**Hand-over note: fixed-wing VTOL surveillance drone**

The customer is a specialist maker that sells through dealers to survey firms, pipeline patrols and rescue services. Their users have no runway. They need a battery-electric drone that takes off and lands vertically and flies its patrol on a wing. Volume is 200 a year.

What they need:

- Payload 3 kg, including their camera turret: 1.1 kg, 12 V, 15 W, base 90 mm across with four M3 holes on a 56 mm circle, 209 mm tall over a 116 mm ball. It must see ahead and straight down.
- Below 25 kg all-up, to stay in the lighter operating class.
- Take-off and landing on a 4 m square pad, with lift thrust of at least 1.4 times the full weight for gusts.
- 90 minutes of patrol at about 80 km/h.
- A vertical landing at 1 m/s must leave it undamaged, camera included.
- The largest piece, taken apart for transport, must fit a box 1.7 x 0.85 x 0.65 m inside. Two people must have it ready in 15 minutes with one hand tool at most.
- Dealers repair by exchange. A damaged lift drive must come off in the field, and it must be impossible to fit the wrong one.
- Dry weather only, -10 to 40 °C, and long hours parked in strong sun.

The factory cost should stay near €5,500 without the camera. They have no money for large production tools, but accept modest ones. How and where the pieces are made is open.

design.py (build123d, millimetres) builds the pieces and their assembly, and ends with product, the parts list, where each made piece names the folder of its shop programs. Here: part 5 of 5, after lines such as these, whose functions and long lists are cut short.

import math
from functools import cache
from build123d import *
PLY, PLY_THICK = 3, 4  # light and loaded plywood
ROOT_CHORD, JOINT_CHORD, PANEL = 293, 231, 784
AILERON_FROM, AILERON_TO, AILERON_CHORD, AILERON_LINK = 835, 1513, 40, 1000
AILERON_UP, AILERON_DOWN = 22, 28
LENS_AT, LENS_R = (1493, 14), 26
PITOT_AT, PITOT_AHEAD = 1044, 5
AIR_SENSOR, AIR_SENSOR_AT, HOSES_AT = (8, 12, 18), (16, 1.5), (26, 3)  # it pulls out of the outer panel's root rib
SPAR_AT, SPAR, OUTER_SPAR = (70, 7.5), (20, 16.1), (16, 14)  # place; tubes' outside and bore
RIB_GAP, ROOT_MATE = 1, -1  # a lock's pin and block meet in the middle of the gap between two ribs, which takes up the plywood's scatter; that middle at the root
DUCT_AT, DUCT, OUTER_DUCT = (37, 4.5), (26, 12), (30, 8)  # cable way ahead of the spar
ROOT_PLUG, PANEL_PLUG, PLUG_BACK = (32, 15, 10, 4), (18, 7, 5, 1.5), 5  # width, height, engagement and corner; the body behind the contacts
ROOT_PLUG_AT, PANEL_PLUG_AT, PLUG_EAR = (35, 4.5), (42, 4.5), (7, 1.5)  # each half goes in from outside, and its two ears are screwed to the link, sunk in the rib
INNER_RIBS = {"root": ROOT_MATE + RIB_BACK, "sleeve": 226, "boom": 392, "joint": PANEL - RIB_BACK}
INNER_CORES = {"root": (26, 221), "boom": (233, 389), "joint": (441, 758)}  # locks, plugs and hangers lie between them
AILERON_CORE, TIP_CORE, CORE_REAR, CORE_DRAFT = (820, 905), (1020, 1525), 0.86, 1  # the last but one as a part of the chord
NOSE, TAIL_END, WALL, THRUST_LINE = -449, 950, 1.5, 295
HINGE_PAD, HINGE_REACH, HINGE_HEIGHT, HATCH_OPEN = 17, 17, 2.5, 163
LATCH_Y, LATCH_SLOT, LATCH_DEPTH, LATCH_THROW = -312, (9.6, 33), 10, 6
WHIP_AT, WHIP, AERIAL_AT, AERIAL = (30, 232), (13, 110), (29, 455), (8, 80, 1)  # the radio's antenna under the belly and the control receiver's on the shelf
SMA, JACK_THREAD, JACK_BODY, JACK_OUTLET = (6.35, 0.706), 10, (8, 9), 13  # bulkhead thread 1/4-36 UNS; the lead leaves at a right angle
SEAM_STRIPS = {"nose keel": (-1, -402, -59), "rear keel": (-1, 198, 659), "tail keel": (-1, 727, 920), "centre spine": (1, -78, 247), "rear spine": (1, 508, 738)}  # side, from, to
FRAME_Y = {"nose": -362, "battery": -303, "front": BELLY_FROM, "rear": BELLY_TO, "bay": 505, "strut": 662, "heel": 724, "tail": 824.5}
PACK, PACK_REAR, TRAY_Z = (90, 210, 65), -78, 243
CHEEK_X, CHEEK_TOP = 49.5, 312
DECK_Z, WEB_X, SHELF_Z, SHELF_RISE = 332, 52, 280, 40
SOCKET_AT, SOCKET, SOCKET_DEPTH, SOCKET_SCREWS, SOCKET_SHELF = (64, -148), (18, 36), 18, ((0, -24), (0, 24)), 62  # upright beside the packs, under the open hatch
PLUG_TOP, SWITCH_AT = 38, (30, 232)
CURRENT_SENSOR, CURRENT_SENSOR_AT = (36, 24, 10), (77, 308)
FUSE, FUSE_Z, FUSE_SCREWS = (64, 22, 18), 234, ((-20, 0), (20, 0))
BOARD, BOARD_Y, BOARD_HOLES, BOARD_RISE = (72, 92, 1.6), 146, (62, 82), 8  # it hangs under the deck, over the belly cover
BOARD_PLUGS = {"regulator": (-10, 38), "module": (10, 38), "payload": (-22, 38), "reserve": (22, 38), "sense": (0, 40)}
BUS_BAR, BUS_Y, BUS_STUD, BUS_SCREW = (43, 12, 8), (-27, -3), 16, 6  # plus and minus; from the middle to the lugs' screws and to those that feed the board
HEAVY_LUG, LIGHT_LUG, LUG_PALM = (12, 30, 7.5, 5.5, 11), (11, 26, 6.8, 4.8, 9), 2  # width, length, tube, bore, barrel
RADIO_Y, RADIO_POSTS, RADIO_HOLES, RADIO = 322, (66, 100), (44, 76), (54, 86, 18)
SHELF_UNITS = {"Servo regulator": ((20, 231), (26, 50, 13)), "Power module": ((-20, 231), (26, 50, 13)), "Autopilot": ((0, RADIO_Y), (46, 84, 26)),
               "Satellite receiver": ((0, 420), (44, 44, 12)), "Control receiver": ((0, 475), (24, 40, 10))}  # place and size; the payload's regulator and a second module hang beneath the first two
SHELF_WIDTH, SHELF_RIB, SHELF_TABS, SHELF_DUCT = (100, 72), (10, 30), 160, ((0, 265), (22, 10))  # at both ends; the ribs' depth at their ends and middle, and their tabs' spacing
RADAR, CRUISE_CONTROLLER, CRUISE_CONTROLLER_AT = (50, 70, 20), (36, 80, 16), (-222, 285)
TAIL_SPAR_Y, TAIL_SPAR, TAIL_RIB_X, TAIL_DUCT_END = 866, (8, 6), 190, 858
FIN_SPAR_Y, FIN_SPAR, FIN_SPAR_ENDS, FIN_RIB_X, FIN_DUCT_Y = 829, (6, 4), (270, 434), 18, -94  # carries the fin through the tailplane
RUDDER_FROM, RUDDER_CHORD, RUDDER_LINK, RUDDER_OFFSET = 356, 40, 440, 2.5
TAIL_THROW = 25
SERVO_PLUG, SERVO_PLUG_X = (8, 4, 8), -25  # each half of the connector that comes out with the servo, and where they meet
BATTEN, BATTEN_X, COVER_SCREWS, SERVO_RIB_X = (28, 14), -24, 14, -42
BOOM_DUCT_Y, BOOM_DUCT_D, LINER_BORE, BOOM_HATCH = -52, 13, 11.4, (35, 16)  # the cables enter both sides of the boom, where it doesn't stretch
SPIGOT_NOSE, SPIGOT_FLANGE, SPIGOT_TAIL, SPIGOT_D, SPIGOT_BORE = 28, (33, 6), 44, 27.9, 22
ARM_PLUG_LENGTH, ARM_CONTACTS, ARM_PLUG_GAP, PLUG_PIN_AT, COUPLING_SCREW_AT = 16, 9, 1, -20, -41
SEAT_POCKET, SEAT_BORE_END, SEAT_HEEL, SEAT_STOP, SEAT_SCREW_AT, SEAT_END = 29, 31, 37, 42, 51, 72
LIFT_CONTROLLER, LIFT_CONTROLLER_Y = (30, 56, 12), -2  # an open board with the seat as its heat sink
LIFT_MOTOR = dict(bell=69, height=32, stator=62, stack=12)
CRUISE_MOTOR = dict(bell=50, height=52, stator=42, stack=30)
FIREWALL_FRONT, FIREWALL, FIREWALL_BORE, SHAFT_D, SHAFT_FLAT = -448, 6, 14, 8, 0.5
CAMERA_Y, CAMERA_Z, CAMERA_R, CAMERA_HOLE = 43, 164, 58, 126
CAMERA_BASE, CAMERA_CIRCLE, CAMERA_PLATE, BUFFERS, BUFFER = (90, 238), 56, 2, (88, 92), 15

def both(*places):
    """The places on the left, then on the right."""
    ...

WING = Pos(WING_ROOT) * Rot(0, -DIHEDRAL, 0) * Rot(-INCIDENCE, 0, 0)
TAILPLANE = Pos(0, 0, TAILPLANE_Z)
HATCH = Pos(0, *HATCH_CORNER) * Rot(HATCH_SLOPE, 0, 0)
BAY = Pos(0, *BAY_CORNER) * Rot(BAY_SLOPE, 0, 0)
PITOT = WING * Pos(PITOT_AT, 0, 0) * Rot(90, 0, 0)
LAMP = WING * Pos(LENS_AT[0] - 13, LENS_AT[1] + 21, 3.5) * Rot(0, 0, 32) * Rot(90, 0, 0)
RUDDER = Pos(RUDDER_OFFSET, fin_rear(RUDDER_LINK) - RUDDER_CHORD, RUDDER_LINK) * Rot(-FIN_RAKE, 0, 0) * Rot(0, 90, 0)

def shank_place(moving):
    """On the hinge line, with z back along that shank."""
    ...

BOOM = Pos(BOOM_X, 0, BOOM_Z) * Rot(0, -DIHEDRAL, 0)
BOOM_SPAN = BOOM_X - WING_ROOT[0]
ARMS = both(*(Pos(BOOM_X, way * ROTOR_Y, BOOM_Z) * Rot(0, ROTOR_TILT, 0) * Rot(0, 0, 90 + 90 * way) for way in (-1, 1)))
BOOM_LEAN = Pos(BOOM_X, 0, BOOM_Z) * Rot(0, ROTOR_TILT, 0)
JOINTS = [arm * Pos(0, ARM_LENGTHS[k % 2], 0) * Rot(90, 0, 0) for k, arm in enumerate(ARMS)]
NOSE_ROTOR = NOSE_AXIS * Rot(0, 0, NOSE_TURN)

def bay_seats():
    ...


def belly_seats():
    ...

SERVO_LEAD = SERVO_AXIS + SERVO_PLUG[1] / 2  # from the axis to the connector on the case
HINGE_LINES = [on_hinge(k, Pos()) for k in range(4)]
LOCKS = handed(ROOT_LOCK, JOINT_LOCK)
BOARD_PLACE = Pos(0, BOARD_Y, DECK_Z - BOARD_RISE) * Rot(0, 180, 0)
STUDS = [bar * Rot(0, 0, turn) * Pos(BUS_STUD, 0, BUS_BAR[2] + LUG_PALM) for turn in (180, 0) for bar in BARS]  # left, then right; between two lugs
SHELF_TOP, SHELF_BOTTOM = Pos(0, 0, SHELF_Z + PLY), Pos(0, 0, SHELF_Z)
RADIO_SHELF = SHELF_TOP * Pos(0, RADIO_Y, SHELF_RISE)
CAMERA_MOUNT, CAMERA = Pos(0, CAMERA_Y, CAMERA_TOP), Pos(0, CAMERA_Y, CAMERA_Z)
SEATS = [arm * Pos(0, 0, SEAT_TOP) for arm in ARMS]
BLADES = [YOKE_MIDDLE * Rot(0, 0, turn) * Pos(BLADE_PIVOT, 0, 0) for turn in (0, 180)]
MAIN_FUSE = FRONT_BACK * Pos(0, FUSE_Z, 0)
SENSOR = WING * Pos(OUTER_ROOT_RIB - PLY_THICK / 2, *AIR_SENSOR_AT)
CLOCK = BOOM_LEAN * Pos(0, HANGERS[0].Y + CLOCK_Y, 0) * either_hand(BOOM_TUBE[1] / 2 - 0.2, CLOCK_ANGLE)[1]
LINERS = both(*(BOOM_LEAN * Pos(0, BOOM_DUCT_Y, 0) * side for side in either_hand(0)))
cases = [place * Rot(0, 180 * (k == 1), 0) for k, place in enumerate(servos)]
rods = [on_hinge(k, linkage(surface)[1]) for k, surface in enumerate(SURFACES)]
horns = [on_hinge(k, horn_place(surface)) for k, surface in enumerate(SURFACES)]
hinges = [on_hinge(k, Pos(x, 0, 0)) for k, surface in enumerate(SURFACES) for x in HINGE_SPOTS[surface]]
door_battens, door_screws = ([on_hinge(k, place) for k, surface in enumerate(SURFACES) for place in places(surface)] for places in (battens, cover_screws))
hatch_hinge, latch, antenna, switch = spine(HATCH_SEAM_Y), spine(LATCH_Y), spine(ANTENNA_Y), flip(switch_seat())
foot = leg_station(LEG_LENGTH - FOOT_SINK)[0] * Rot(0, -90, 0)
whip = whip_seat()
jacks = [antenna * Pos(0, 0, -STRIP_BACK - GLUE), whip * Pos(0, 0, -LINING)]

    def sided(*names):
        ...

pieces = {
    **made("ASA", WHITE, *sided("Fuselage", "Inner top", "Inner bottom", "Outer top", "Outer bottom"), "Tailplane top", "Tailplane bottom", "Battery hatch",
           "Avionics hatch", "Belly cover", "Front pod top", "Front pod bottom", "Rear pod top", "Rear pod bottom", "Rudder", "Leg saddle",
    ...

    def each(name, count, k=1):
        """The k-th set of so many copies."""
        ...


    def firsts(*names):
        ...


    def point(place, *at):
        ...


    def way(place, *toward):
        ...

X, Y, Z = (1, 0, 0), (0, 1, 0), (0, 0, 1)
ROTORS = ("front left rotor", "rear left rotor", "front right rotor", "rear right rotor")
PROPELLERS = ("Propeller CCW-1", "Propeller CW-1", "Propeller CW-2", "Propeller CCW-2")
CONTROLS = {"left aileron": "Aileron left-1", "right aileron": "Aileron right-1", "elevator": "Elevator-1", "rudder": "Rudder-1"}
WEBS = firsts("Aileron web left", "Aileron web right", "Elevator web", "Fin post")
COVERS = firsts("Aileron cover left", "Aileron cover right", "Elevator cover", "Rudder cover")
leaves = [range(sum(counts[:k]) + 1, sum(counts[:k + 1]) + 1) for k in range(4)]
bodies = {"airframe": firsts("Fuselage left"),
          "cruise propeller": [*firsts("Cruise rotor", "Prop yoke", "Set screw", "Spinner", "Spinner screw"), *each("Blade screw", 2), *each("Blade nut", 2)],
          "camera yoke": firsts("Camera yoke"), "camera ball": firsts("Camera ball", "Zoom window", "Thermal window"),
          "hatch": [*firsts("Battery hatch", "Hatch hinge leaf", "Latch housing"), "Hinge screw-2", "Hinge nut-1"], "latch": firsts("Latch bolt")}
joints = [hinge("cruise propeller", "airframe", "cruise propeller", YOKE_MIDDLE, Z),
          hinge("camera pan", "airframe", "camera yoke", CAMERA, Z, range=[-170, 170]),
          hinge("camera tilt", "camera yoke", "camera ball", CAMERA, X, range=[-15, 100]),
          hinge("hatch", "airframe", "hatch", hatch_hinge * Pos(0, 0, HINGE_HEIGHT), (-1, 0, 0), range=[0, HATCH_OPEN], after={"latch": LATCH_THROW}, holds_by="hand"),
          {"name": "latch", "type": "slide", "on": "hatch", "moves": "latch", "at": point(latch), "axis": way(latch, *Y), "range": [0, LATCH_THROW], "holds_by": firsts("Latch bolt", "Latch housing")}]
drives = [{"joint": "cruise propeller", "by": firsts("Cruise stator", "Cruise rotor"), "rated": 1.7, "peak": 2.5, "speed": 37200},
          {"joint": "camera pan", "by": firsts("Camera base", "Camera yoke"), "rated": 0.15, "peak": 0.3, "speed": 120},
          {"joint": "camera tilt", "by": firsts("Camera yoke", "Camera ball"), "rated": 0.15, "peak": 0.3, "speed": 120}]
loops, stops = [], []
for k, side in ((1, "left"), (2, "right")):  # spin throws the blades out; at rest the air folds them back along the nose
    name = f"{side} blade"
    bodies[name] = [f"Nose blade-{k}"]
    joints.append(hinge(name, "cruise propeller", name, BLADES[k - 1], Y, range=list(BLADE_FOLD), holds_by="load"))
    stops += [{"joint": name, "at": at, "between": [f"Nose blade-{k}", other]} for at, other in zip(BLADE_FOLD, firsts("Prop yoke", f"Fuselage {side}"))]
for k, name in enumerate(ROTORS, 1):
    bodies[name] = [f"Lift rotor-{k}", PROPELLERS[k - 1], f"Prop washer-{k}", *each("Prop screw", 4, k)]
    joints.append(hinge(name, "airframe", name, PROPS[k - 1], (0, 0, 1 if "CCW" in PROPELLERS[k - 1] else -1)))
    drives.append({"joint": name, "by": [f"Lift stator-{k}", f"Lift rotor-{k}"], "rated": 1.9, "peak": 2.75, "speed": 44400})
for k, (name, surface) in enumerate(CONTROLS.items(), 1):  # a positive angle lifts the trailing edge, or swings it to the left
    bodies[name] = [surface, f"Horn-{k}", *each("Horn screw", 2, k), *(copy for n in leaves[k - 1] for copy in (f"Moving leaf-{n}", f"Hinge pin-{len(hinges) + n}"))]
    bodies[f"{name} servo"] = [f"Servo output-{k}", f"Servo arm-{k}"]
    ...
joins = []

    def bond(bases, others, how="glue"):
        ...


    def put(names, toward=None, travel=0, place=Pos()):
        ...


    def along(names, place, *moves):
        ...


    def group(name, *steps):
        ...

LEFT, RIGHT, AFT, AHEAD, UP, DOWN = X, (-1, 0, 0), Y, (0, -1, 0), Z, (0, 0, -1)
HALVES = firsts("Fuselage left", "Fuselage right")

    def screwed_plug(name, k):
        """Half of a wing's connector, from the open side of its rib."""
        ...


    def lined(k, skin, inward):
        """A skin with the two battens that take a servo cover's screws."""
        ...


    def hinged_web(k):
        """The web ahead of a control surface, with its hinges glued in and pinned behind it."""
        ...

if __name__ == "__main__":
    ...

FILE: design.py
    def hang_surface(k):
        """The control surface, glued and pinned on its hinges, then the servo with its linkage on its cover."""
        line, surface, rod, servo = HINGE_LINES[k - 1], list(CONTROLS.values())[k - 1], rods[k - 1], cases[k - 1]
        pins = [f"Hinge pin-{len(hinges) + n}" for n in leaves[k - 1]]
        bond([surface], [f"Horn-{k}", *pins, *(f"Moving leaf-{n}" for n in leaves[k - 1])])
        bond([f"Servo-{k}"], [f"Servo plug-{k}"])
        bond([f"Servo plug-{k}"], [f"Servo socket-{k}"], "press")  # parted by hand when the cover hangs on the lead's loop
        bond([f"Servo output-{k}"], [f"Servo arm-{k}"], "press")  # a spline and the servo's own screw
        joins.extend([pin, clevis, "press"] for pin, clevis in zip(each("Clevis pin", 2, k), each("Clevis", 2, k)))  # each pin is kept by its clevis's spring clip
        return [put(surface, DOWN, 80, line * shank_place(True)), put(pins, UP, 12, line),
                put(f"Horn-{k}", DOWN, 40, horns[k - 1]), put(each("Horn screw", 2, k), DOWN, 40, horns[k - 1]),
                group(f"servo {k}", put([f"Servo-{k}", f"Servo output-{k}"]), put(f"Servo arm-{k}", LEFT, 15, servo),
                      group(f"rod {k}", put(f"Pushrod-{k}"), *(put(f"{name}-{n}", toward, 20, rod) for name in ("Clevis nut", "Clevis") for n, toward in ((2 * k - 1, AHEAD), (2 * k, AFT)))),
                      put(f"@rod {k}", DOWN, 20, rod), put(f"Clevis pin-{2 * k - 1}", LEFT, 15, rod), put(COVERS[k - 1], DOWN, 50, line),
                      put(each("Servo screw", 2, k), LEFT, 35, servo), put(each("Servo nut", 2, k), RIGHT, 35, servo), put(f"Servo plug-{k}", AFT, 15, servo), put(f"Servo socket-{k}", RIGHT, 15, servo)),
                put(f"@servo {k}", DOWN, 50, line), put(f"Clevis pin-{2 * k}", LEFT, 15, rod), *(put(f"Cover screw-{n + 1}", UP, 20, door_screws[n]) for n in range(4 * k - 4, 4 * k))]

    def arm_unit(k):
        joint, arm, end, n = JOINTS[k - 1], ARMS[k - 1], ("Rear", "Front")[k % 2], (k + 1) // 2
        tube_, pods = f"{end} arm-{n}", [f"{end} pod {half}-{n}" for half in ("top", "bottom")]
        bond([f"Arm spigot-{k}"], [*each("Arm key", 2, k), f"Arm plug-{k}", f"Plug pin-{k}", tube_])
        bond(pods[:1], [f"{end} pod rim-{n}"])
        bond([tube_], [f"Motor seat-{k}", pods[0]])
        bond([f"Motor seat-{k}"], [f"Lift controller-{k}"])  # heat-conducting tape, which peels off; the bridge presses it home
        bond(pods[1:], [f"Pod bridge-{k}"])
        return group(f"arm {k}", put(f"Arm spigot-{k}"), put([*each("Arm key", 2, k), f"Arm plug-{k}"], DOWN, 40, joint), put(f"Plug pin-{k}", LEFT, 10, joint),
                     group(f"collar {k}", put(f"Arm collar-{k}"), put(f"Collar ring-{k}", UP, 15, joint)), put(f"@collar {k}", UP, 80, joint),
                     put(tube_, UP, 50, joint), put(f"Arm screw-{k}", UP, 15, arm), put(f"Motor seat-{k}", AHEAD, 40, arm),
                     put(f"Seat screw-{2 * k - 1}", LEFT, 15, arm), put(f"Seat screw-{2 * k}", RIGHT, 15, arm),
                     put([f"Lift {part}-{k}" for part in ("stator", "windings", "rotor")], UP, 30, arm), put(each("Motor screw", 4, k), DOWN, 25, arm),
                     put(f"Lift controller-{k}", DOWN, 20, arm), put(f"{end} pod rim-{n}", DOWN, 30, arm), put(pods[0], UP, 40, arm),
                     group(f"pod {k}", put(pods[1]), put(f"Pod bridge-{k}", UP, 30, arm)), put(f"@pod {k}", DOWN, 30, arm), put(each("Pod screw", 2, k), DOWN, 30, arm),
                     put(PROPELLERS[k - 1], UP, 20, arm), put(f"Prop washer-{k}", UP, 10, arm), put(each("Prop screw", 4, k), UP, 20, arm))

    def inner_panel(k, side):
        wing, boom, out, inward = both(WING)[k - 1], both(BOOM)[k - 1], (LEFT, RIGHT)[k - 1], (RIGHT, LEFT)[k - 1]
        ribs, links = ([f"{name.capitalize()} {kind}-{k}" for name in INNER_RIBS] for kind in ("rib", "link"))
        spars, hung, fairings = [f"Main spar-{k}", f"Drag spar-{k}"], [f"Front hanger-{k}", f"Rear hanger-{k}"], [f"Boom fairing {half}-{k}" for half in ("left", "right")]
        blocks, couplings, sleeve, tube_, torque = each("Lock block", 2, k), each("Boom coupling", 2, k), f"Wing sleeve-{k}", f"Boom tube-{k}", f"Torque tube-{k}"
        skins, cores, ends = firsts(f"Inner top {side}", f"Inner bottom {side}"), [f"{name.capitalize()} core {side}-1" for name in INNER_CORES], (2 * k - 2, 2 * k - 1)
        bond([*spars, torque], links[:3])
        bond(spars[:1], links[3:])
        joins.extend([link, rib_, "glue"] for link, rib_ in zip(links, ribs))
        bond(spars + skins, ribs + cores)
        bond([torque], ribs[:3] + cores[:2])
        bond(skins[:1], [skins[1], f"Boom blend-{k}"])
        bond([sleeve], [*ribs[:2], *links[:2], f"Sleeve stop-{k}"])
        bond(blocks[:1], [ribs[0], links[0]])
        bond(blocks[1:], [ribs[3], links[3]])
        joins.extend([hanger_, spar, "glue"] for hanger_, spar in zip(hung, spars))
        bond([tube_], each("Boom cap", 2, k) + hung, "clamp")
        bond(hung[:1], [f"Clock pin-{k}"])
        bond([tube_], [*couplings, *each("Duct liner", 2, k)])
        for n in ends:
            bond([f"Boom coupling-{n + 1}"], each("Blanking pin", 3, n + 1))
        return group(f"{side} inner panel", put(ribs[2]), put(links[2], out, 20, wing), put(spars, out, 420, wing), put(torque, inward, 20, wing), put(hung, out, 410, wing),
                     put(cores[1], inward, 400, wing), put(ribs[1], inward, 240, wing), put(links[1], inward, 240, wing), put(cores[0], inward, 240, wing), put(cores[2], out, 360, wing),
                     group(f"{side} root", put(ribs[0]), put(links[0], out, 20, wing), put(blocks[0], out, 30)), put(f"@{side} root", inward, 30, wing),
                     group(f"{side} joint", put(ribs[3]), put(links[3], inward, 20, wing), put(blocks[1], inward, 30, wing)), put(f"@{side} joint", out, 30, wing),
                     group(f"{side} sleeve", put(sleeve), put(f"Sleeve stop-{k}", out, 10)), put(f"@{side} sleeve", inward, 250),
                     put(skins[1], DOWN, 50, wing), put(skins[0], UP, 50, wing), put(f"Boom blend-{k}", UP, 20, wing), *screwed_plug("Root plug", k), *screwed_plug("Panel socket", k),
                     group(f"{side} boom", put(tube_), *(put(f"Duct liner-{n + 1}", UP, 20, LINERS[n]) for n in ends),
                           *(step for n in ends for step in (put(f"Arm socket-{n + 1}", UP, 30, JOINTS[n]), put(f"Boom coupling-{n + 1}", UP, 40, JOINTS[n]), put(each("Blanking pin", 3, n + 1), UP, 20, JOINTS[n]),
                                                             put(f"Coupling screw-{2 * n + 1}", LEFT, 15, JOINTS[n]), put(f"Coupling screw-{2 * n + 2}", RIGHT, 15, JOINTS[n])))),
                     put(f"@{side} boom", DOWN, 30, boom), {"put": [f"Clock pin-{k}"], "path": [way(both(CLOCK)[k - 1], 0, 0, 12), [0, 0, -30]]},
                     put(each("Boom cap", 2, k), DOWN, 30, boom), put(each("Cap screw", 4, k), DOWN, 30, boom),
                     along(fairings[0], boom, (15, 0, -0.5), (0, 0, -60)), along(fairings[1], boom, (-15, 0, -0.5), (0, 0, -60)),
                     put(each("Fairing screw", 2, 2 * k - 1), LEFT, 15, boom), put(each("Fairing screw", 2, 2 * k), RIGHT, 15, boom))

    def outer_panel(k, side):
        wing, out, inward, lamp = both(WING)[k - 1], (LEFT, RIGHT)[k - 1], (RIGHT, LEFT)[k - 1], ("Red light-1", "Green light-1")[k - 1]
        ribs, skins = [f"{name} rib-{k}" for name in ("Outer root", "Aileron")], firsts(f"Outer top {side}", f"Outer bottom {side}")
        spar, lens, link, pin_, cores = f"Outer spar-{k}", f"Tip lens {side}-1", f"Outer root link-{k}", f"Wing pin-{2 * k}", firsts(f"Aileron core {side}", f"Tip core {side}")
        bond([spar, *skins, WEBS[k - 1]], ribs[1:] + cores)
        bond([spar, *skins], ribs[:1])
        bond(skins[:1], skins[1:])
        bond([WEBS[k - 1]], skins)
        bond([link], [ribs[0], spar, pin_])
        bond(ribs[:1], [pin_])
        bond([lens], [*skins, lamp])
        sensor, probe = ([put("Airspeed sensor-1", RIGHT, 30, WING)], [put("Pitot fairing-1", UP, 30, PITOT), put("Pitot socket-1", UP, 20, PITOT), put("Pitot-1", UP, 30, PITOT)]) if k == 1 else ([], [])
        return group(f"{side} outer panel", put(spar), put(ribs[1], out, 370, wing), put(cores[1], out, 300, wing), put(cores[0], inward, 290, wing),
                     group(f"{side} outer root", put(ribs[0]), put(link, out, 20, wing), put(pin_, out, 30, wing)), put(f"@{side} outer root", inward, 170, wing), hinged_web(k), put(f"@web {k}", AFT, 60, HINGE_LINES[k - 1]),
                     group(f"{side} lower skin", *lined(k, skins[1], UP)), put(f"@{side} lower skin", DOWN, 40, wing), put(skins[0], UP, 40, wing), *probe, *sensor, *screwed_plug("Panel plug", k),
                     group(f"{side} light", put(lens), put(lamp, DOWN, 25, both(LAMP)[k - 1])), put(f"@{side} light", UP, 60, both(LAMP)[k - 1]), *hang_surface(k))

    def fuselage_unit(k, side):
        inward = (RIGHT, LEFT)[k - 1]
        bond([f"Stub rib-{k}", f"Stub link-{k}"], ["Fuselage sleeve-1", f"Wing pin-{2 * k - 1}"])
        bond([f"Stub rib-{k}"], [HALVES[k - 1], f"Stub link-{k}"])
        bond(firsts(f"Longeron {side}", f"Root fillet {side}"), [HALVES[k - 1]])
        bond([f"Longeron {side}-1"], firsts(f"Belly rail {side}", "Front frame", "Rear frame"))
        bond([f"Belly rail {side}-1"], each("Rail insert", 2, k))
        seats = both(*belly_seats())[2 * k - 2:2 * k]
        return group(f"{side} half", *(lined(4, HALVES[1], inward) if side == "right" else [put(HALVES[0])]), put(f"Root fillet {side}-1", (LEFT, RIGHT)[k - 1], 80),
                     group(f"{side} stub", put(f"Stub rib-{k}"), put(f"Stub link-{k}", inward, 20), put(f"Wing pin-{2 * k - 1}", inward, 30)), put(f"@{side} stub", inward, 150), *screwed_plug("Root socket", k),
                     put(f"Longeron {side}-1", inward, 130),
                     group(f"{side} rail", put(f"Belly rail {side}-1"), *(put(name, UP, 15, seat) for name, seat in zip(each("Rail insert", 2, k), seats))), put(f"@{side} rail", inward, 130),
                     *(put("Arming switch-1", DOWN, 20, switch), put("Switch nut-1", UP, 20, switch)) * (side == "right"),
                     *(put("Antenna jack-2", DOWN, 20, whip), put("Antenna nut-2", UP, 20, whip)) * (side == "left"))

    frames = [f"{name.capitalize()} frame-1" for name in FRAME_Y]
    tail_skins, tail_ribs = firsts("Tailplane top", "Tailplane bottom"), [*each("Tailplane rib", 2), "Elevator rib-1", *each("Tail core", 2)]
    strips = firsts(*(name.capitalize() for name in SEAM_STRIPS))
    bond(HALVES[:1], [HALVES[1], *firsts("Grille", "Socket shelf"), "Antenna jack-2"])
    bond([HALVES[1], "Tray cheek-2"], ["Socket shelf-2"])
    bond(HALVES, [*frames, *strips, *firsts("Hatch sill", "Bay sill", "Leg block", "Tail block", "Leg saddle", "Firewall", "Fin post", "Fin core", "Rudder rib", "Deck"), *tail_skins])
    bond(["Leg plate-1"], [*firsts("Battery tray", "Leg block"), *each("Tray cheek", 2)])
    bond(["Tray cheek-1"], ["Socket shelf-1"])
    bond(["Centre spine-1"], ["Antenna jack-1"])
    bond(each("Tray cheek", 2), ["Pack gate-1"], "rests")
    bond(["Tail block-1"], firsts("Strut frame", "Heel frame"))
    bond(["Fin spar-1"], firsts("Tail centre core", "Tail frame", "Rudder rib"))
    bond(firsts("Battery frame", "Front frame"), ["Battery tray-1", *each("Tray cheek", 2)])
    bond(firsts("Front frame", "Rear frame"), ["Deck-1", *each("Wing web", 2)])
    bond(firsts("Deck", "Fuselage sleeve"), each("Wing web", 2))
    bond(["Battery tray-1"], each("Tray cheek", 2))
    bond(["Front frame-1"], firsts("Pack pad", "Current sensor"))
    bond(["Avionics shelf-1"], firsts("Rear frame", "Bay frame", "Landing radar", "Control aerial", "Payload regulator", *SHELF_UNITS) + ["Power module-2"])  # the units sit on foam tape, which peels off
    bond(firsts("Avionics shelf", "Rear frame", "Bay frame"), each("Shelf rib", 2))
    bond(["Tray cheek-2"], ["Cruise controller-1"])  # foam tape as well
    bond(["Battery hatch-1"], firsts("Latch housing", "Hatch hinge leaf"))
    bond(HALVES, ["Hatch hinge foot-1"])  # each half of the hinge has one screw, and glue keeps it from swivelling
    bond(["Leg bow-1"], each("Foot", 2))
    bond(firsts(*sided("Tail leg")), firsts("Tail sole", "Tail rod"))
    bond(["Tail leg left-1"], ["Tail leg right-1"])
    bond(["Hatch sill-1"], ["Sill insert-1"])
    bond(["Bay sill-1"], each("Bay insert", 6))
    bond(["Tail block-1"], each("Tail insert", 4), "press")  # these knurled inserts are melted in
    bond(["Tail spar-1", "Elevator web-1", *tail_skins], tail_ribs)
    bond(tail_skins, firsts("Elevator web", "Tail centre core"))
    bond(["Elevator web-1", *tail_skins], each("Tail tip core", 2))
    bond(tail_skins[1:], ["Tailplane top-1"])
    bond(["Fin post-1"], firsts("Rudder rib", "Fin core"))
    bond(["Outer root rib-1"], ["Airspeed sensor-1"])  # a bead of silicone, which is cut to change it
    bond(firsts("Pitot socket", "Pitot fairing"), firsts("Outer top left", "Outer bottom left"))
    bond(["Pitot socket-1"], firsts("Pitot", "Pitot fairing"))
    bond(each("Battery strap", 2), ["Battery tray-1", *each("Battery pack", 2)], "tie")  # drawn tight through a buckle and closed by hook and loop
    joins.extend([f"Battery plug-{k}", f"Battery socket-{k}", "press"] for k in (1, 2))  # held by their sprung contacts and pulled by hand

    order = [
        fuselage_unit(1, "left"), put("@left half"),
        put(firsts("Rear keel", "Tail keel", "Rear spine"), RIGHT, 40), group("tail block", put("Tail block-1"), put(each("Tail insert", 4), DOWN, 20)),
        group("sill", put("Hatch sill-1"), put("Sill insert-1", UP, 15, hatch_hinge)), put("@sill", RIGHT, 130),
        group("bay sill", put("Bay sill-1"), *(put(f"Bay insert-{k}", UP, 15, seat) for k, seat in enumerate(both(*bay_seats()), 1))), put("@bay sill", RIGHT, 130),
        put(firsts("Nose frame", "Strut frame", "Heel frame", "Tail frame"), RIGHT, 130), put("@tail block", RIGHT, 60),
        group("skeleton", put("Deck-1"), put(each("Camera damper", 4), DOWN, 20), put(each("Deck screw", 4), UP, 20), put(each("Board standoff", 4), DOWN, 20), put(each("Board screw", 4, 2), UP, 30),
              group("board", put("Distribution board-1"), put(each("Bus bar", 2), DOWN, 20), put(each("Bar washer", 4), UP, 10), put(each("Bar screw", 4), UP, 20)), put("@board", DOWN, 30), put(each("Board screw", 4), DOWN, 30),
              put(each("Branch lug", 4), DOWN, 20), put([*each("Battery lug", 2), *each("Branch lug", 2, 3)], DOWN, 20), put(each("Lug washer", 4), DOWN, 20), put(each("Lug screw", 4), DOWN, 30),
              put(each("Wing web", 2), UP, 30), group("front frame", put("Front frame-1"), put(firsts("Main fuse", "Current sensor"), AFT, 20), put(each("Fuse screw", 2), AHEAD, 20)),
              put("@front frame", AHEAD, 30), put("Rear frame-1", AFT, 20), put("Fuselage sleeve-1", LEFT, 240), put("Battery tray-1", AHEAD, 20),
              group("cheeks", put("Leg plate-1"), put("Tray cheek-1", LEFT, 20), put("Tray cheek-2", RIGHT, 20)), put("@cheeks", AHEAD, 260), put("Battery frame-1", AHEAD, 20),
              put("Leg block-1", DOWN, 40), put("Nose keel-1", DOWN, 40), along("Pack pad-1", Pos(), (0, -30, 0), (0, 0, 180)), put("Cruise controller-1", RIGHT, 70),
              *(step for k in (1, 2) for step in (group(f"socket {k}", put(f"Socket shelf-{k}"), put(f"Battery socket-{k}", DOWN, 20), put(each("Socket screw", 2, k), UP, 20)), put(f"@socket {k}", UP, 40))),
              group("avionics", put("Avionics shelf-1"), put(each("Shelf rib", 2), DOWN, 20), put(each("Shelf standoff", 4), UP, 20), put(each("Shelf screw", 4, 2), DOWN, 40),
                    put(firsts(*SHELF_UNITS, "Control aerial"), UP, 60), put([*firsts("Landing radar", "Payload regulator"), "Power module-2"], DOWN, 40),
                    group("radio", put("Radio shelf-1"), put("Radio-1", UP, 20), put(each("Shelf screw", 4, 3), DOWN, 20)), put("@radio", UP, 30), put(each("Shelf screw", 4), UP, 40)),
              put("@avionics", AFT, 20), put("Bay frame-1", AFT, 20)),
        put("@skeleton", RIGHT, 140),
        group("spine", put("Centre spine-1"), put("Antenna jack-1", DOWN, 20, antenna)), along("@spine", Pos(), (-30, 0, 0), (0, 0, 60)),
        group("cruise motor", put("Firewall-1"), put(firsts("Cruise stator", "Cruise windings", "Cruise rotor"), AFT, 50), put(each("Firewall washer", 4), AHEAD, 50), put(each("Firewall screw", 4), AHEAD, 50)), put("@cruise motor", RIGHT, 140),
        put("Fin core-1", RIGHT, 40), hinged_web(4), put("@web 4", RIGHT, 140),
        group("tailplane", put("Tail spar-1"), put("Elevator rib-1", LEFT, 170),
              *(put(f"{name}-{k}", out, 160) for k, out in ((1, LEFT), (2, RIGHT)) for name in ("Tail core", "Tailplane rib")), hinged_web(3), put("@web 3", AFT, 30), put(each("Tail tip core", 2), AHEAD, 40),
              group("tail skin", *lined(3, "Tailplane bottom-1", UP), put("Tail centre core-1", UP, 30)), put("@tail skin", DOWN, 30), put("Tailplane top-1", UP, 30), put("Fin spar-1", UP, 110), put("Rudder rib-1", UP, 20)),
        put("@tailplane", RIGHT, 490),
        fuselage_unit(2, "right"), put("@right half", RIGHT, 380), put("Grille-1", LEFT, 40),
        *hang_surface(3), *hang_surface(4),
        put("Antenna nut-1", UP, 20, antenna), put("Antenna-1", UP, 30, antenna), put("Link antenna-1", UP, 30, whip),
        put("Prop yoke-1", AHEAD, 30), put("Set screw-1", AFT, 30, NOSE_ROTOR), put("Spinner-1", AHEAD, 50), put("Spinner screw-1", AHEAD, 30),
        *(step for k, blade in enumerate(BLADES, 1) for step in (put(f"Nose blade-{k}", LEFT, 30, blade), put(f"Blade screw-{k}", AFT, 40, blade), put(f"Blade nut-{k}", AHEAD, 30, blade))),
        put("Leg saddle-1", DOWN, 20), group("legs", put("Leg bow-1"), *(put(f"Foot-{k}", DOWN, 20, place) for k, place in enumerate(both(foot), 1))),
        put("@legs", DOWN, 20), put(each("Leg washer", 4), DOWN, 10), put(each("Leg screw", 4), DOWN, 50),
        group("tail leg", put("Tail leg left-1"), put("Tail rod-1", RIGHT, 20), put("Tail leg right-1", RIGHT, 20)), put("@tail leg", DOWN, 60), put(each("Tail leg screw", 4), DOWN, 30), put("Tail sole-1", DOWN, 10),
        group("camera", put(firsts("Camera base", "Camera yoke", "Camera ball", "Zoom window", "Thermal window")), put("Camera plate-1", UP, 10), put(each("Camera screw", 4), UP, 20)),
        put("@camera", DOWN, 120), put(each("Damper screw", 4), DOWN, 230), put("Belly cover-1", DOWN, 230),
        *(put(f"Thumb screw-{k}", UP, 30, seat) for k, seat in enumerate(both(*belly_seats()), 1)),
        put("Avionics hatch-1", UP, 40, BAY), *(put(f"Hatch screw-{k}", UP, 30, seat) for k, seat in enumerate(both(*bay_seats()), 1)),
        put("Joiner-1", LEFT, 480),
        *(step for k, side, out in ((1, "left", LEFT), (2, "right", RIGHT)) for step in (
            inner_panel(k, side), put(f"@{side} inner panel", out, 250), outer_panel(k, side), put(f"@{side} outer panel", out, 170, both(WING)[k - 1]),
            *(put(f"Lock screw-{n + 1}", DOWN, 30, LOCKS[n]) for n in (2 * k - 2, 2 * k - 1)))),
        *(step for k in range(1, 5) for step in (arm_unit(k), put(f"@arm {k}", UP, 50, JOINTS[k - 1]))),
        *(along(f"Battery pack-{k}", Pos(), (0, -48, 0), (0, 0, 200)) for k in (1, 2)), {"put": each("Battery strap", 2), "in_place": "tied"},
        put("Pack gate-1", UP, 160), put(each("Battery plug", 2), UP, 100),
        # The hatch is fitted in the shop, and stands open while the packs go in; here it comes last
        group("hatch", put("Battery hatch-1"), put(firsts("Hatch hinge foot", "Hatch hinge leaf"), UP, 20, hatch_hinge), put("Hinge screw-2", UP, 20, hatch_hinge), put("Hinge nut-1", DOWN, 40, hatch_hinge)),
        put("@hatch", UP, 60, HATCH), put("Hinge screw-1", UP, 20, hatch_hinge), along(firsts("Latch housing", "Latch bolt"), latch, (0, 0, 0.3), (0, 17.6, 0), (0, 0, 20)),
    ]

    # ------------------------------------------------------------ cables

    def lead(d, finish, *route):
        """A cable through (point, direction) pairs."""
        return {"d": d, "finish": finish, "through": [["airframe", [round(v, 2) for v in p], [round(v, 4) for v in Vector(t).normalized()]] for p, t in route]}

    def pair(d, apart, *route):
        """Plus and minus side by side, without twist; apart leads from minus to plus at the start."""
        sides, ways = [Vector(apart)], [Vector(t).normalized() for _, t in route]
        for before, now in zip(ways, ways[1:]):
            sides.append((sides[-1] - (before + now) * sides[-1].dot(now) / max(1 + before.dot(now), 0.01)).normalized() * (d + 0.1))
        return [lead(d, finish, *((Vector(p) + side * half, t) for (p, t), side in zip(route, sides))) for finish, half in (("red rubber", 0.5), ("black rubber", -0.5))]

    def loom(d, *route):
        return lead(d, "grey plastic", *route)

    def three_core(*route):
        """Plus, minus and signal."""
        return [*pair(1.2, Vector(route[0][1]).cross(Vector(Z)).normalized() * 1.3, *route), lead(1.2, "orange rubber", *((Vector(p) - (0, 0, 1.1), t) for p, t in route))]

    def via(place, at, toward):
        return point(place, *at), way(place, *toward)

    def opposite(cable):
        return {**cable, "through": [[body, [-p[0], *p[1:]], [-t[0], *t[1:]]] for body, p, t in cable["through"]]}

    def pad(name):
        return via(BOARD_PLACE, (*BOARD_PLUGS[name], BOARD[2]), UP)

    def barrel(stud, size, inner=False):
        """Where a wire leaves its lug."""
        return via(STUDS[stud], (size[1] - size[0] / 2, 0, size[2] / 2 * (-1 if inner else 1)), LEFT)

    def backward(*route):
        return [(p, [-v for v in t]) for p, t in reversed(route)]

    def port(name, x, y, toward):
        """A socket in the lid of a unit on the shelf."""
        (left, aft), size = SHELF_UNITS[name]
        return via(SHELF_TOP, (left + x, aft + y, size[2]), toward)

    def end_of(name, x, end, toward, under=False):
        """A socket in the front (-1) or the back (1) of a unit on the shelf, or of the one beneath it."""
        (left, aft), size = SHELF_UNITS[name]
        return via(SHELF_BOTTOM if under else SHELF_TOP, (left + x, aft + end * size[1] / 2, size[2] * (0.5 - under)), toward)

    def duct(x, aside=0):
        return via(WING, (x, DUCT_AT[0] + aside, DUCT_AT[1]), LEFT)

    def servo_inlet(k):
        """Through the rib beside a servo, and into its socket."""
        return [via(cases[k - 1], (x, SERVO_LEAD, 0), LEFT) for x in (SERVO_RIB_X - 2, SERVO_PLUG_X - SERVO_PLUG[0])]

    def behind_socket(x):
        return (x, SOCKET_AT[1] + SOCKET[1] / 2, CHEEK_TOP - SOCKET_DEPTH + 6), AFT

    POLES, MAIN, BRANCH = ("red rubber", "black rubber"), 8, 6.5  # outside of 6 AWG and 8 AWG silicone wire
    socket_x, socket_y, window_y = *SOCKET_AT, FRAME_Y["front"]
    inner_pole, outer_pole = socket_x - MAIN / 2 - 0.1, socket_x + MAIN / 2 + 0.1
    pilot_front, pilot_back = (RADIO_Y + half * SHELF_UNITS["Autopilot"][1][1] for half in (-0.5, 0.5))
    cruise_y, cruise_z, cruise_x = *CRUISE_CONTROLLER_AT, -CHEEK_X - PLY / 2 - CRUISE_CONTROLLER[2] / 2
    root_body, panel_body, plug_end = ROOT_PLUG[2] + PLUG_BACK, PANEL_PLUG[2] + PLUG_BACK, SPIGOT_NOSE + ARM_PLUG_GAP + ARM_PLUG_LENGTH
    root_back, root_out, controller_end = ROOT_MATE - root_body, ROOT_MATE + root_body, LIFT_CONTROLLER_Y - LIFT_CONTROLLER[1] / 2
    wing_cables = [
        *(lead(BRANCH, finish, barrel(k, LIGHT_LUG, True), ((73, BOARD_Y + BUS_Y[k] - 6, DECK_Z + 6), (0.1, -0.4, 1)), ((76, 76 + 14 * k, 358 + 8 * k), AHEAD), ((75, -16, 366 + 8 * k), (0, -1, 0.25)),
               via(WING, (root_back, ROOT_PLUG_AT[0] + 11 - 7 * k, DUCT_AT[1]), (1, -0.2, 0.3))) for k, finish in enumerate(POLES)),
        loom(4, ((12, pilot_front, 300), AHEAD), ((30, 245, 308), (0.6, -1, 0.2)), ((62, FRAME_Y["rear"], 312), AHEAD), ((67, 162, DECK_Z + 1), (0, -1, 1)), ((60, 135, 346), AHEAD), ((64, 50, 346), AHEAD),
             ((68, -24, 378), (0.2, -1, 0.4)), via(WING, (root_back, ROOT_PLUG_AT[0] - 2, DUCT_AT[1]), (1, -0.3, 0.2))),
        loom(3.5, duct(root_out, 10), duct(INNER_RIBS["boom"], 10), duct(BOOM_SPAN + 25, 10), duct(INNER_CORES["joint"][1] - 30), duct(PANEL - panel_body, 3)),
        *three_core(duct(PANEL + panel_body, 7), duct(AILERON_CORE[1], 4), via(WING, (AILERON_CORE[1] + 18, SPAR_AT[0], 17.8), AFT), via(WING, (AILERON_CORE[1] + 36, 95, 8), AFT),
                    via(WING, (AILERON_CORE[1] + 8, 120, 6), AFT), *servo_inlet(1)),  # with a loop that lets the cover down
        loom(2, duct(PANEL + panel_body, 3), duct(AILERON_CORE[1]), duct(AILERON_LINK - 53, 9), duct(TIP_CORE[0], 9), duct(PITOT_AT + 30), duct(LENS_AT[0] - LENS_R - 22, 9), via(LAMP, (-6, 0, -18), (1, 0, 0.6)), via(LAMP, (0, 0, 0), UP))]

    for k, (run, side) in enumerate(((AHEAD, -1), (AFT, 1))):  # the front arm's leads enter the boom from inboard, the rear arm's from outboard
        drop = lambda y, z: (via(BOOM, (side * (14.4 + z), BOOM_DUCT_Y + y, 17), (0.25 + 0.25 * side, 0, -1)), via(BOOM_LEAN, (side * (17.2 + z), BOOM_DUCT_Y + y, 8.5 - z), DOWN),
                             via(BOOM_LEAN, (side * 12, BOOM_DUCT_Y + y, 0.7 - 2 * z), (-side, 0.1 * side, -0.4)), via(BOOM_LEAN, (y - 2 * side, BOOM_DUCT_Y + 20 * side, -2 * z), run))[:3 + k]
        socket = lambda x, y: via(JOINTS[k], (x, y, -plug_end), UP)
        wing_cables += [lead(4.5, finish, *(duct(x, 4.6 * side - 2 + y) for x in (root_out, INNER_RIBS["boom"])), *drop(y, 0), socket(-side * y, 0)) for finish, y in zip(POLES, (2.3, -2.3))]
        wing_cables += [loom(2, *(via(WING, (x, DUCT_AT[0] + 4 * side, DUCT_AT[1] + 4), LEFT) for x in (root_out, INNER_RIBS["boom"])), *drop(0, 1.4), socket(0, -6))]
        arm_route = lambda x: (via(JOINTS[k], (x, -2, ARM_PLUG_LENGTH - SPIGOT_NOSE), UP), via(ARMS[k], (x, SEAT_END, -2), AHEAD), via(ARMS[k], (x, controller_end + LIFT_CONTROLLER[1], -12), (0, -1, -0.8)))
        wing_cables += [*pair(4.5, way(ARMS[k], 5, 0, 0), *arm_route(-1)), loom(2, *arm_route(4.7))]
        wing_cables += [lead(2.5, "black rubber", via(ARMS[k], (x, controller_end, -16), AHEAD), via(ARMS[k], (x, -40, -8.5), UP), via(ARMS[k], (x, 3.2 - LIFT_MOTOR["bell"] / 2, -1.5), AFT)) for x in (-3, 0, 3)]

    series_link = lead(MAIN, "blue rubber", behind_socket(inner_pole), ((76, window_y, 272), (0, 1, -0.3)), ((58, -24, 248), (-1, 0, -0.7)), via(MAIN_FUSE, (-FUSE[0] / 2, 0, FUSE[2] / 2 + 5), (1, -0.3, -1)))
    plug_top = lambda side: ((side * socket_x, socket_y, CHEEK_TOP + PLUG_TOP), DOWN)

    # Rails: 44.4 V from two packs in series: 71 A in hover with full payload, 113 A in transition, 262 A for seconds with all five motors at their peak.
    # It passes the 180 A plugs (300 A for 30 s), the 175 A main fuse between the packs and the Hall sensor, in 6 AWG to the bus bars;
    # from there in 8 AWG to the cruise controller and to both wing roots (110 A peak each, 120 A contacts), and in 12 AWG on to each arm (55 A, 60 A contacts).
    # The board takes 3.3 A from the bars for four fused outlets on latching plugs: the servo regulator (F1), 6 V 10 A for four servos and both lights by way of the autopilot's servo rail;
    # two power modules (F2, F4), 5 V 3 A each to its own input of the autopilot, so that either alone carries it with the receivers, radar and sensors;
    # and the payload regulator (F3), 12 V 3 A for radio and camera.
    # Each lift motor (55 A peak) has three phase leads from its 60 A controller, the cruise motor from its controller, which is limited to 42 A; the controllers sense and brake the rotors.
    # The ten signals of a root connector: 1, 2 throttles; 3 their ground; 4 aileron; 5, 6 the 6 V and its return, for servo and light; 7, 8 the 5 V and its ground, and 9, 10 the bus, for the airspeed sensor.
    # A panel connector passes on 4 to 10. The wings' leads lie loose in their ducts, so that one with a burnt contact can be drawn out and renewed.
    # The arming switch and the control receiver cut all five throttles; the plugs cut the supply.
    # The satellite receiver, the radio and the control receiver each have a coaxial lead to an antenna of their own.
    cables = [
        *pair(MAIN, (MAIN + 0.1, 0, 0), ((26, PACK_REAR - PACK[1], 266), AHEAD), ((40, -326, 296), (0.3, 0, 1)), ((58, -296, 336), (0.3, 1, 0.4)), ((socket_x, -182, 376), AFT), plug_top(1)),
        *pair(MAIN, (0, 0, MAIN + 0.1), ((-PACK[0] / 2, -250, 345), (-1, 1, 0)), ((-socket_x, -180, 378), (0, 1, 0.1)), plug_top(-1)),
        series_link, opposite(series_link),
        lead(MAIN, POLES[0], behind_socket(outer_pole), ((CURRENT_SENSOR_AT[0], window_y, CURRENT_SENSOR_AT[1]), AFT), ((CURRENT_SENSOR_AT[0], -40, CURRENT_SENSOR_AT[1]), AFT), ((70, 88, 308), AFT), *backward(barrel(0, HEAVY_LUG))),
        lead(MAIN, POLES[1], behind_socket(-outer_pole), ((-69, window_y, 298), AFT), ((-40, -24, 294), LEFT), ((48, -24, 294), LEFT), ((78, 8, 298), AFT), ((79, 104, 304), AFT), *backward(barrel(1, HEAVY_LUG))),
        *wing_cables, *map(opposite, wing_cables),
        *(lead(BRANCH, finish, barrel(2 + k, LIGHT_LUG), ((-68 - 10 * k, 88 + 12 * k, 302 - 6 * k), AHEAD), ((-83, window_y, 288 - 7 * k), AHEAD), ((-76, -120, 284 - 7 * k), (0.3, -1, 0)),
               ((cruise_x, cruise_y + CRUISE_CONTROLLER[1] / 2, cruise_z + 2 - 7 * k), AHEAD)) for k, finish in enumerate(POLES)),
        *(lead(3, "black rubber", ((cruise_x, cruise_y - CRUISE_CONTROLLER[1] / 2, cruise_z + z), AHEAD), ((-66, FRAME_Y["battery"], THRUST_LINE - 5 + z), AHEAD), ((-38, FRAME_Y["nose"], THRUST_LINE + z), (0.4, -1, 0)),
               ((-31, -430, THRUST_LINE + z), AHEAD), ((3.4 - CRUISE_MOTOR["bell"] / 2, FIREWALL_FRONT + FIREWALL + 2, THRUST_LINE + z), (1, -0.4, 0))) for z in (-3.2, 0, 3.2)),
        loom(2, ((-12, pilot_front, 300), AHEAD), ((-30, 262, 306), (-0.3, -1, 0.1)), ((-68, FRAME_Y["rear"], 300), (-0.3, -1, 0)), ((-88, 100, 284), AHEAD), ((-84, window_y, 270), AHEAD),
             ((cruise_x, cruise_y + CRUISE_CONTROLLER[1] / 2, cruise_z - 13), AHEAD)),
        loom(2, ((CURRENT_SENSOR_AT[0] + 13, window_y + PLY_THICK / 2 + CURRENT_SENSOR[2], CURRENT_SENSOR_AT[1] - 6), AFT), ((88, 110, 290), AFT), ((62, FRAME_Y["rear"], 300), (-0.4, 1, 0)),
             ((30, 262, 304), (-0.3, 1, 0)), ((18, pilot_front, 300), AFT)),
        *(cable for upper, lower, unit_, side in (("regulator", "payload", "Servo regulator", 1), ("module", "reserve", "Power module", -1)) for cable in (
            *pair(2.2, (2.3, 0, 0), pad(upper), ((side * 16, FRAME_Y["rear"], 305), AFT), port(unit_, 0, -12, DOWN)),
            *pair(2.2, (2.3, 0, 0), pad(lower), ((side * 22, FRAME_Y["rear"] - 13, 275), DOWN), ((side * 22, FRAME_Y["rear"], 263), AFT), end_of(unit_, side * 2, -1, (0, 1, 1), True)),
            loom(3, end_of(unit_, -side * 4, 1, AFT), ((side * 16, pilot_front, 289), AFT)))),
        loom(3, end_of("Power module", 10, 1, AFT, True), ((-6, SHELF_DUCT[0][1] + 1, SHELF_Z + PLY / 2), (0, 0.3, 1)), ((-6, pilot_front, 291), AFT)),
        loom(2, pad("sense"), ((0, FRAME_Y["rear"], 310), AFT), ((0, pilot_front, 298), AFT)),
        *pair(1.5, (0, 3, 0), via(switch, (0, 0, -14), DOWN), ((-52, 242, 252), (-0.5, 0.2, 1)), ((-55, 250, SHELF_Z), UP), ((-SHELF_UNITS["Autopilot"][1][0] / 2, pilot_front + 12, 297), LEFT)),
        loom(3.5, ((14, SHELF_UNITS["Servo regulator"][0][1] + 12, SHELF_Z - SHELF_UNITS["Servo regulator"][1][2]), DOWN), ((8, 228, 252), AHEAD), ((0, FRAME_Y["rear"], 254), AHEAD), ((-8, CAMERA_Y + CAMERA_BASE[0] / 2 - 0.6, 290), AHEAD)),
        loom(3.5, via(RADIO_SHELF, (8, -RADIO[1] / 2, 12), AHEAD), ((8, FRAME_Y["rear"], 299), AHEAD), ((8, CAMERA_Y + CAMERA_BASE[0] / 2 - 0.6, 290), AHEAD)),
        loom(2.5, end_of("Servo regulator", -10, 1, AFT, True), ((6, SHELF_DUCT[0][1], SHELF_Z + PLY / 2), UP), ((4, 259, SHELF_Z + SHELF_RISE), UP), via(RADIO_SHELF, (-10, -RADIO[1] / 2, 12), AFT)),
        loom(2.5, ((-12, pilot_back, 303), AFT), ((-12, pilot_back + 22, 319), UP), via(RADIO_SHELF, (-12, RADIO[1] / 2, 12), AHEAD)),
        *three_core(((8, pilot_back, 302), AFT), port("Satellite receiver", 8, -14, DOWN)),
        *three_core(((-6, pilot_back, 305), AFT), ((-6, 440, 307), AFT), port("Control receiver", -6, -10, DOWN)),
        loom(2, ((0, pilot_back, 294), AFT), ((0, 378, SHELF_Z), DOWN), ((0, RADIO_Y + RADAR[1] / 2, SHELF_Z - 12), AHEAD)),
        lead(2.5, "black plastic", via(jacks[0], (0, JACK_OUTLET, -JACK_BODY[1] / 2), AFT), ((-8, FRAME_Y["rear"], 378), (0, 1, -0.2)), ((0, 370, 352), (0, 1, -0.2)), port("Satellite receiver", 0, 0, DOWN)),
        lead(2.5, "black plastic", via(jacks[1], (0, JACK_OUTLET, -JACK_BODY[1] / 2), AFT), ((50, 276, 246), (0.8, 1, 0.6)), ((56, 290, SHELF_Z - 10), UP), ((54, 300, SHELF_Z + SHELF_RISE), UP), via(RADIO_SHELF, (RADIO[0] / 2, -18, 12), RIGHT)),
        lead(1.2, "black plastic", via(SHELF_TOP, (*AERIAL_AT, AERIAL[2]), UP), ((22, 458, 302), RIGHT), port("Control receiver", 6, -12, DOWN)),
        *(core for x, side, rest in (  # each with a loop that lets its cover off
            (18, 1, (via(TAILPLANE, (0, TAIL_DUCT_END - 6, -11), (0, 0.1, 1)), via(TAILPLANE, (0, TAIL_SPAR_Y, 8), AFT), via(TAILPLANE, (-25, 895, 0), AFT), via(TAILPLANE, (-5, 945, 0), LEFT), *servo_inlet(3))),
            (14, -1, (via(TAILPLANE, (0, FIN_SPAR_Y + 12, -11), UP), via(TAILPLANE, (0, FIN_SPAR_Y + 12, 11), UP), via(RUDDER, (60, -60, -RUDDER_OFFSET), RIGHT), via(RUDDER, (FIN_RIB_X, FIN_DUCT_Y, -RUDDER_OFFSET), RIGHT),
                      via(cases[3], (-25, -36, 0), RIGHT), via(cases[3], (-48, -8, 0), AFT), servo_inlet(4)[1])))
          for core in three_core(((x, pilot_back, 306), AFT), ((x, FRAME_Y["bay"], 312), AFT), ((12 * side, FRAME_Y["heel"], 300), AFT), ((15 * side, FRAME_Y["tail"], THRUST_LINE), AFT), *rest)),
        loom(2, duct(PANEL + panel_body, -1), via(SENSOR, (AIR_SENSOR[2] + 16, 11, 3), AHEAD), via(SENSOR, (AIR_SENSOR[2], 4, 0), RIGHT)),
        *(lead(3, "clear", via(PITOT, (y, 0, -12), DOWN), *(via(WING, (x, HOSES_AT[0] + 1 + y, DUCT_AT[1]), RIGHT) for x in (PITOT_AT - 24, AILERON_LINK - 55, AILERON_CORE[0])),
               via(SENSOR, (AIR_SENSOR[2], y - 2, 0), RIGHT)) for y in (-1.6, 1.6)),  # pitot and static hoses
    ]

    spin = lambda turns: {name: 360 * turns for name in ROTORS}
    product = {
        "name": "Fixed-wing VTOL surveillance drone",
        "yearly": 200,
        "pieces": pieces, "bodies": bodies, "joins": joins, "joints": joints, "loops": loops, "drives": drives, "cables": cables, "order": order,
        "stops": [*stops, {"joint": "hatch", "at": 0, "between": firsts("Battery hatch", "Hatch sill")}, {"joint": "hatch", "at": HATCH_OPEN, "between": firsts("Battery hatch", "Antenna")},
                  *({"joint": "latch", "at": at, "between": firsts("Latch bolt", "Latch housing")} for at in (0, LATCH_THROW))],
        "tools": [{"on": "Camera plate-1", "at": point(CAMERA_MOUNT), "payload_kg": 3}],  # the turret that is drawn is 1.1 kg of these 3
        "balances": True,
        "show": [{"move": {"left aileron": AILERON_UP, "right aileron": -AILERON_DOWN, "elevator": TAIL_THROW, "rudder": TAIL_THROW, "camera pan": -60}, "seconds": 0.8},
                 {"move": {"left aileron": -AILERON_DOWN, "right aileron": AILERON_UP, "elevator": -TAIL_THROW, "rudder": -TAIL_THROW, "camera tilt": 40}, "seconds": 0.8},
                 {"move": {**dict.fromkeys(CONTROLS, 0), **spin(3), "camera pan": 60}, "seconds": 1.6, "steady": True},
                 {"move": {**spin(6), "cruise propeller": 1080, "camera tilt": 90}, "seconds": 1.6, "steady": True},
                 {"move": {"cruise propeller": 2160, "camera pan": 0, "camera tilt": 0}, "seconds": 1.4, "steady": True}],
        "spec": {"size": [3378, 1500, None], "grams": 9700 + 5120 + 1100, "volts": 44.4, "watts": 3150,  # empty mass, packs and the camera as drawn; watts in hover with full payload
                 "loads": [{"on": f"Motor seat-{k + 1}", "newtons": thrust, "way": way(SEATS[k], *Z), "at": point(SEATS[k])}
                           for k, thrust in enumerate((80, 80, 80, 8))]},  # full thrust on the left boom, and a full pitch or yaw command on the right
    }
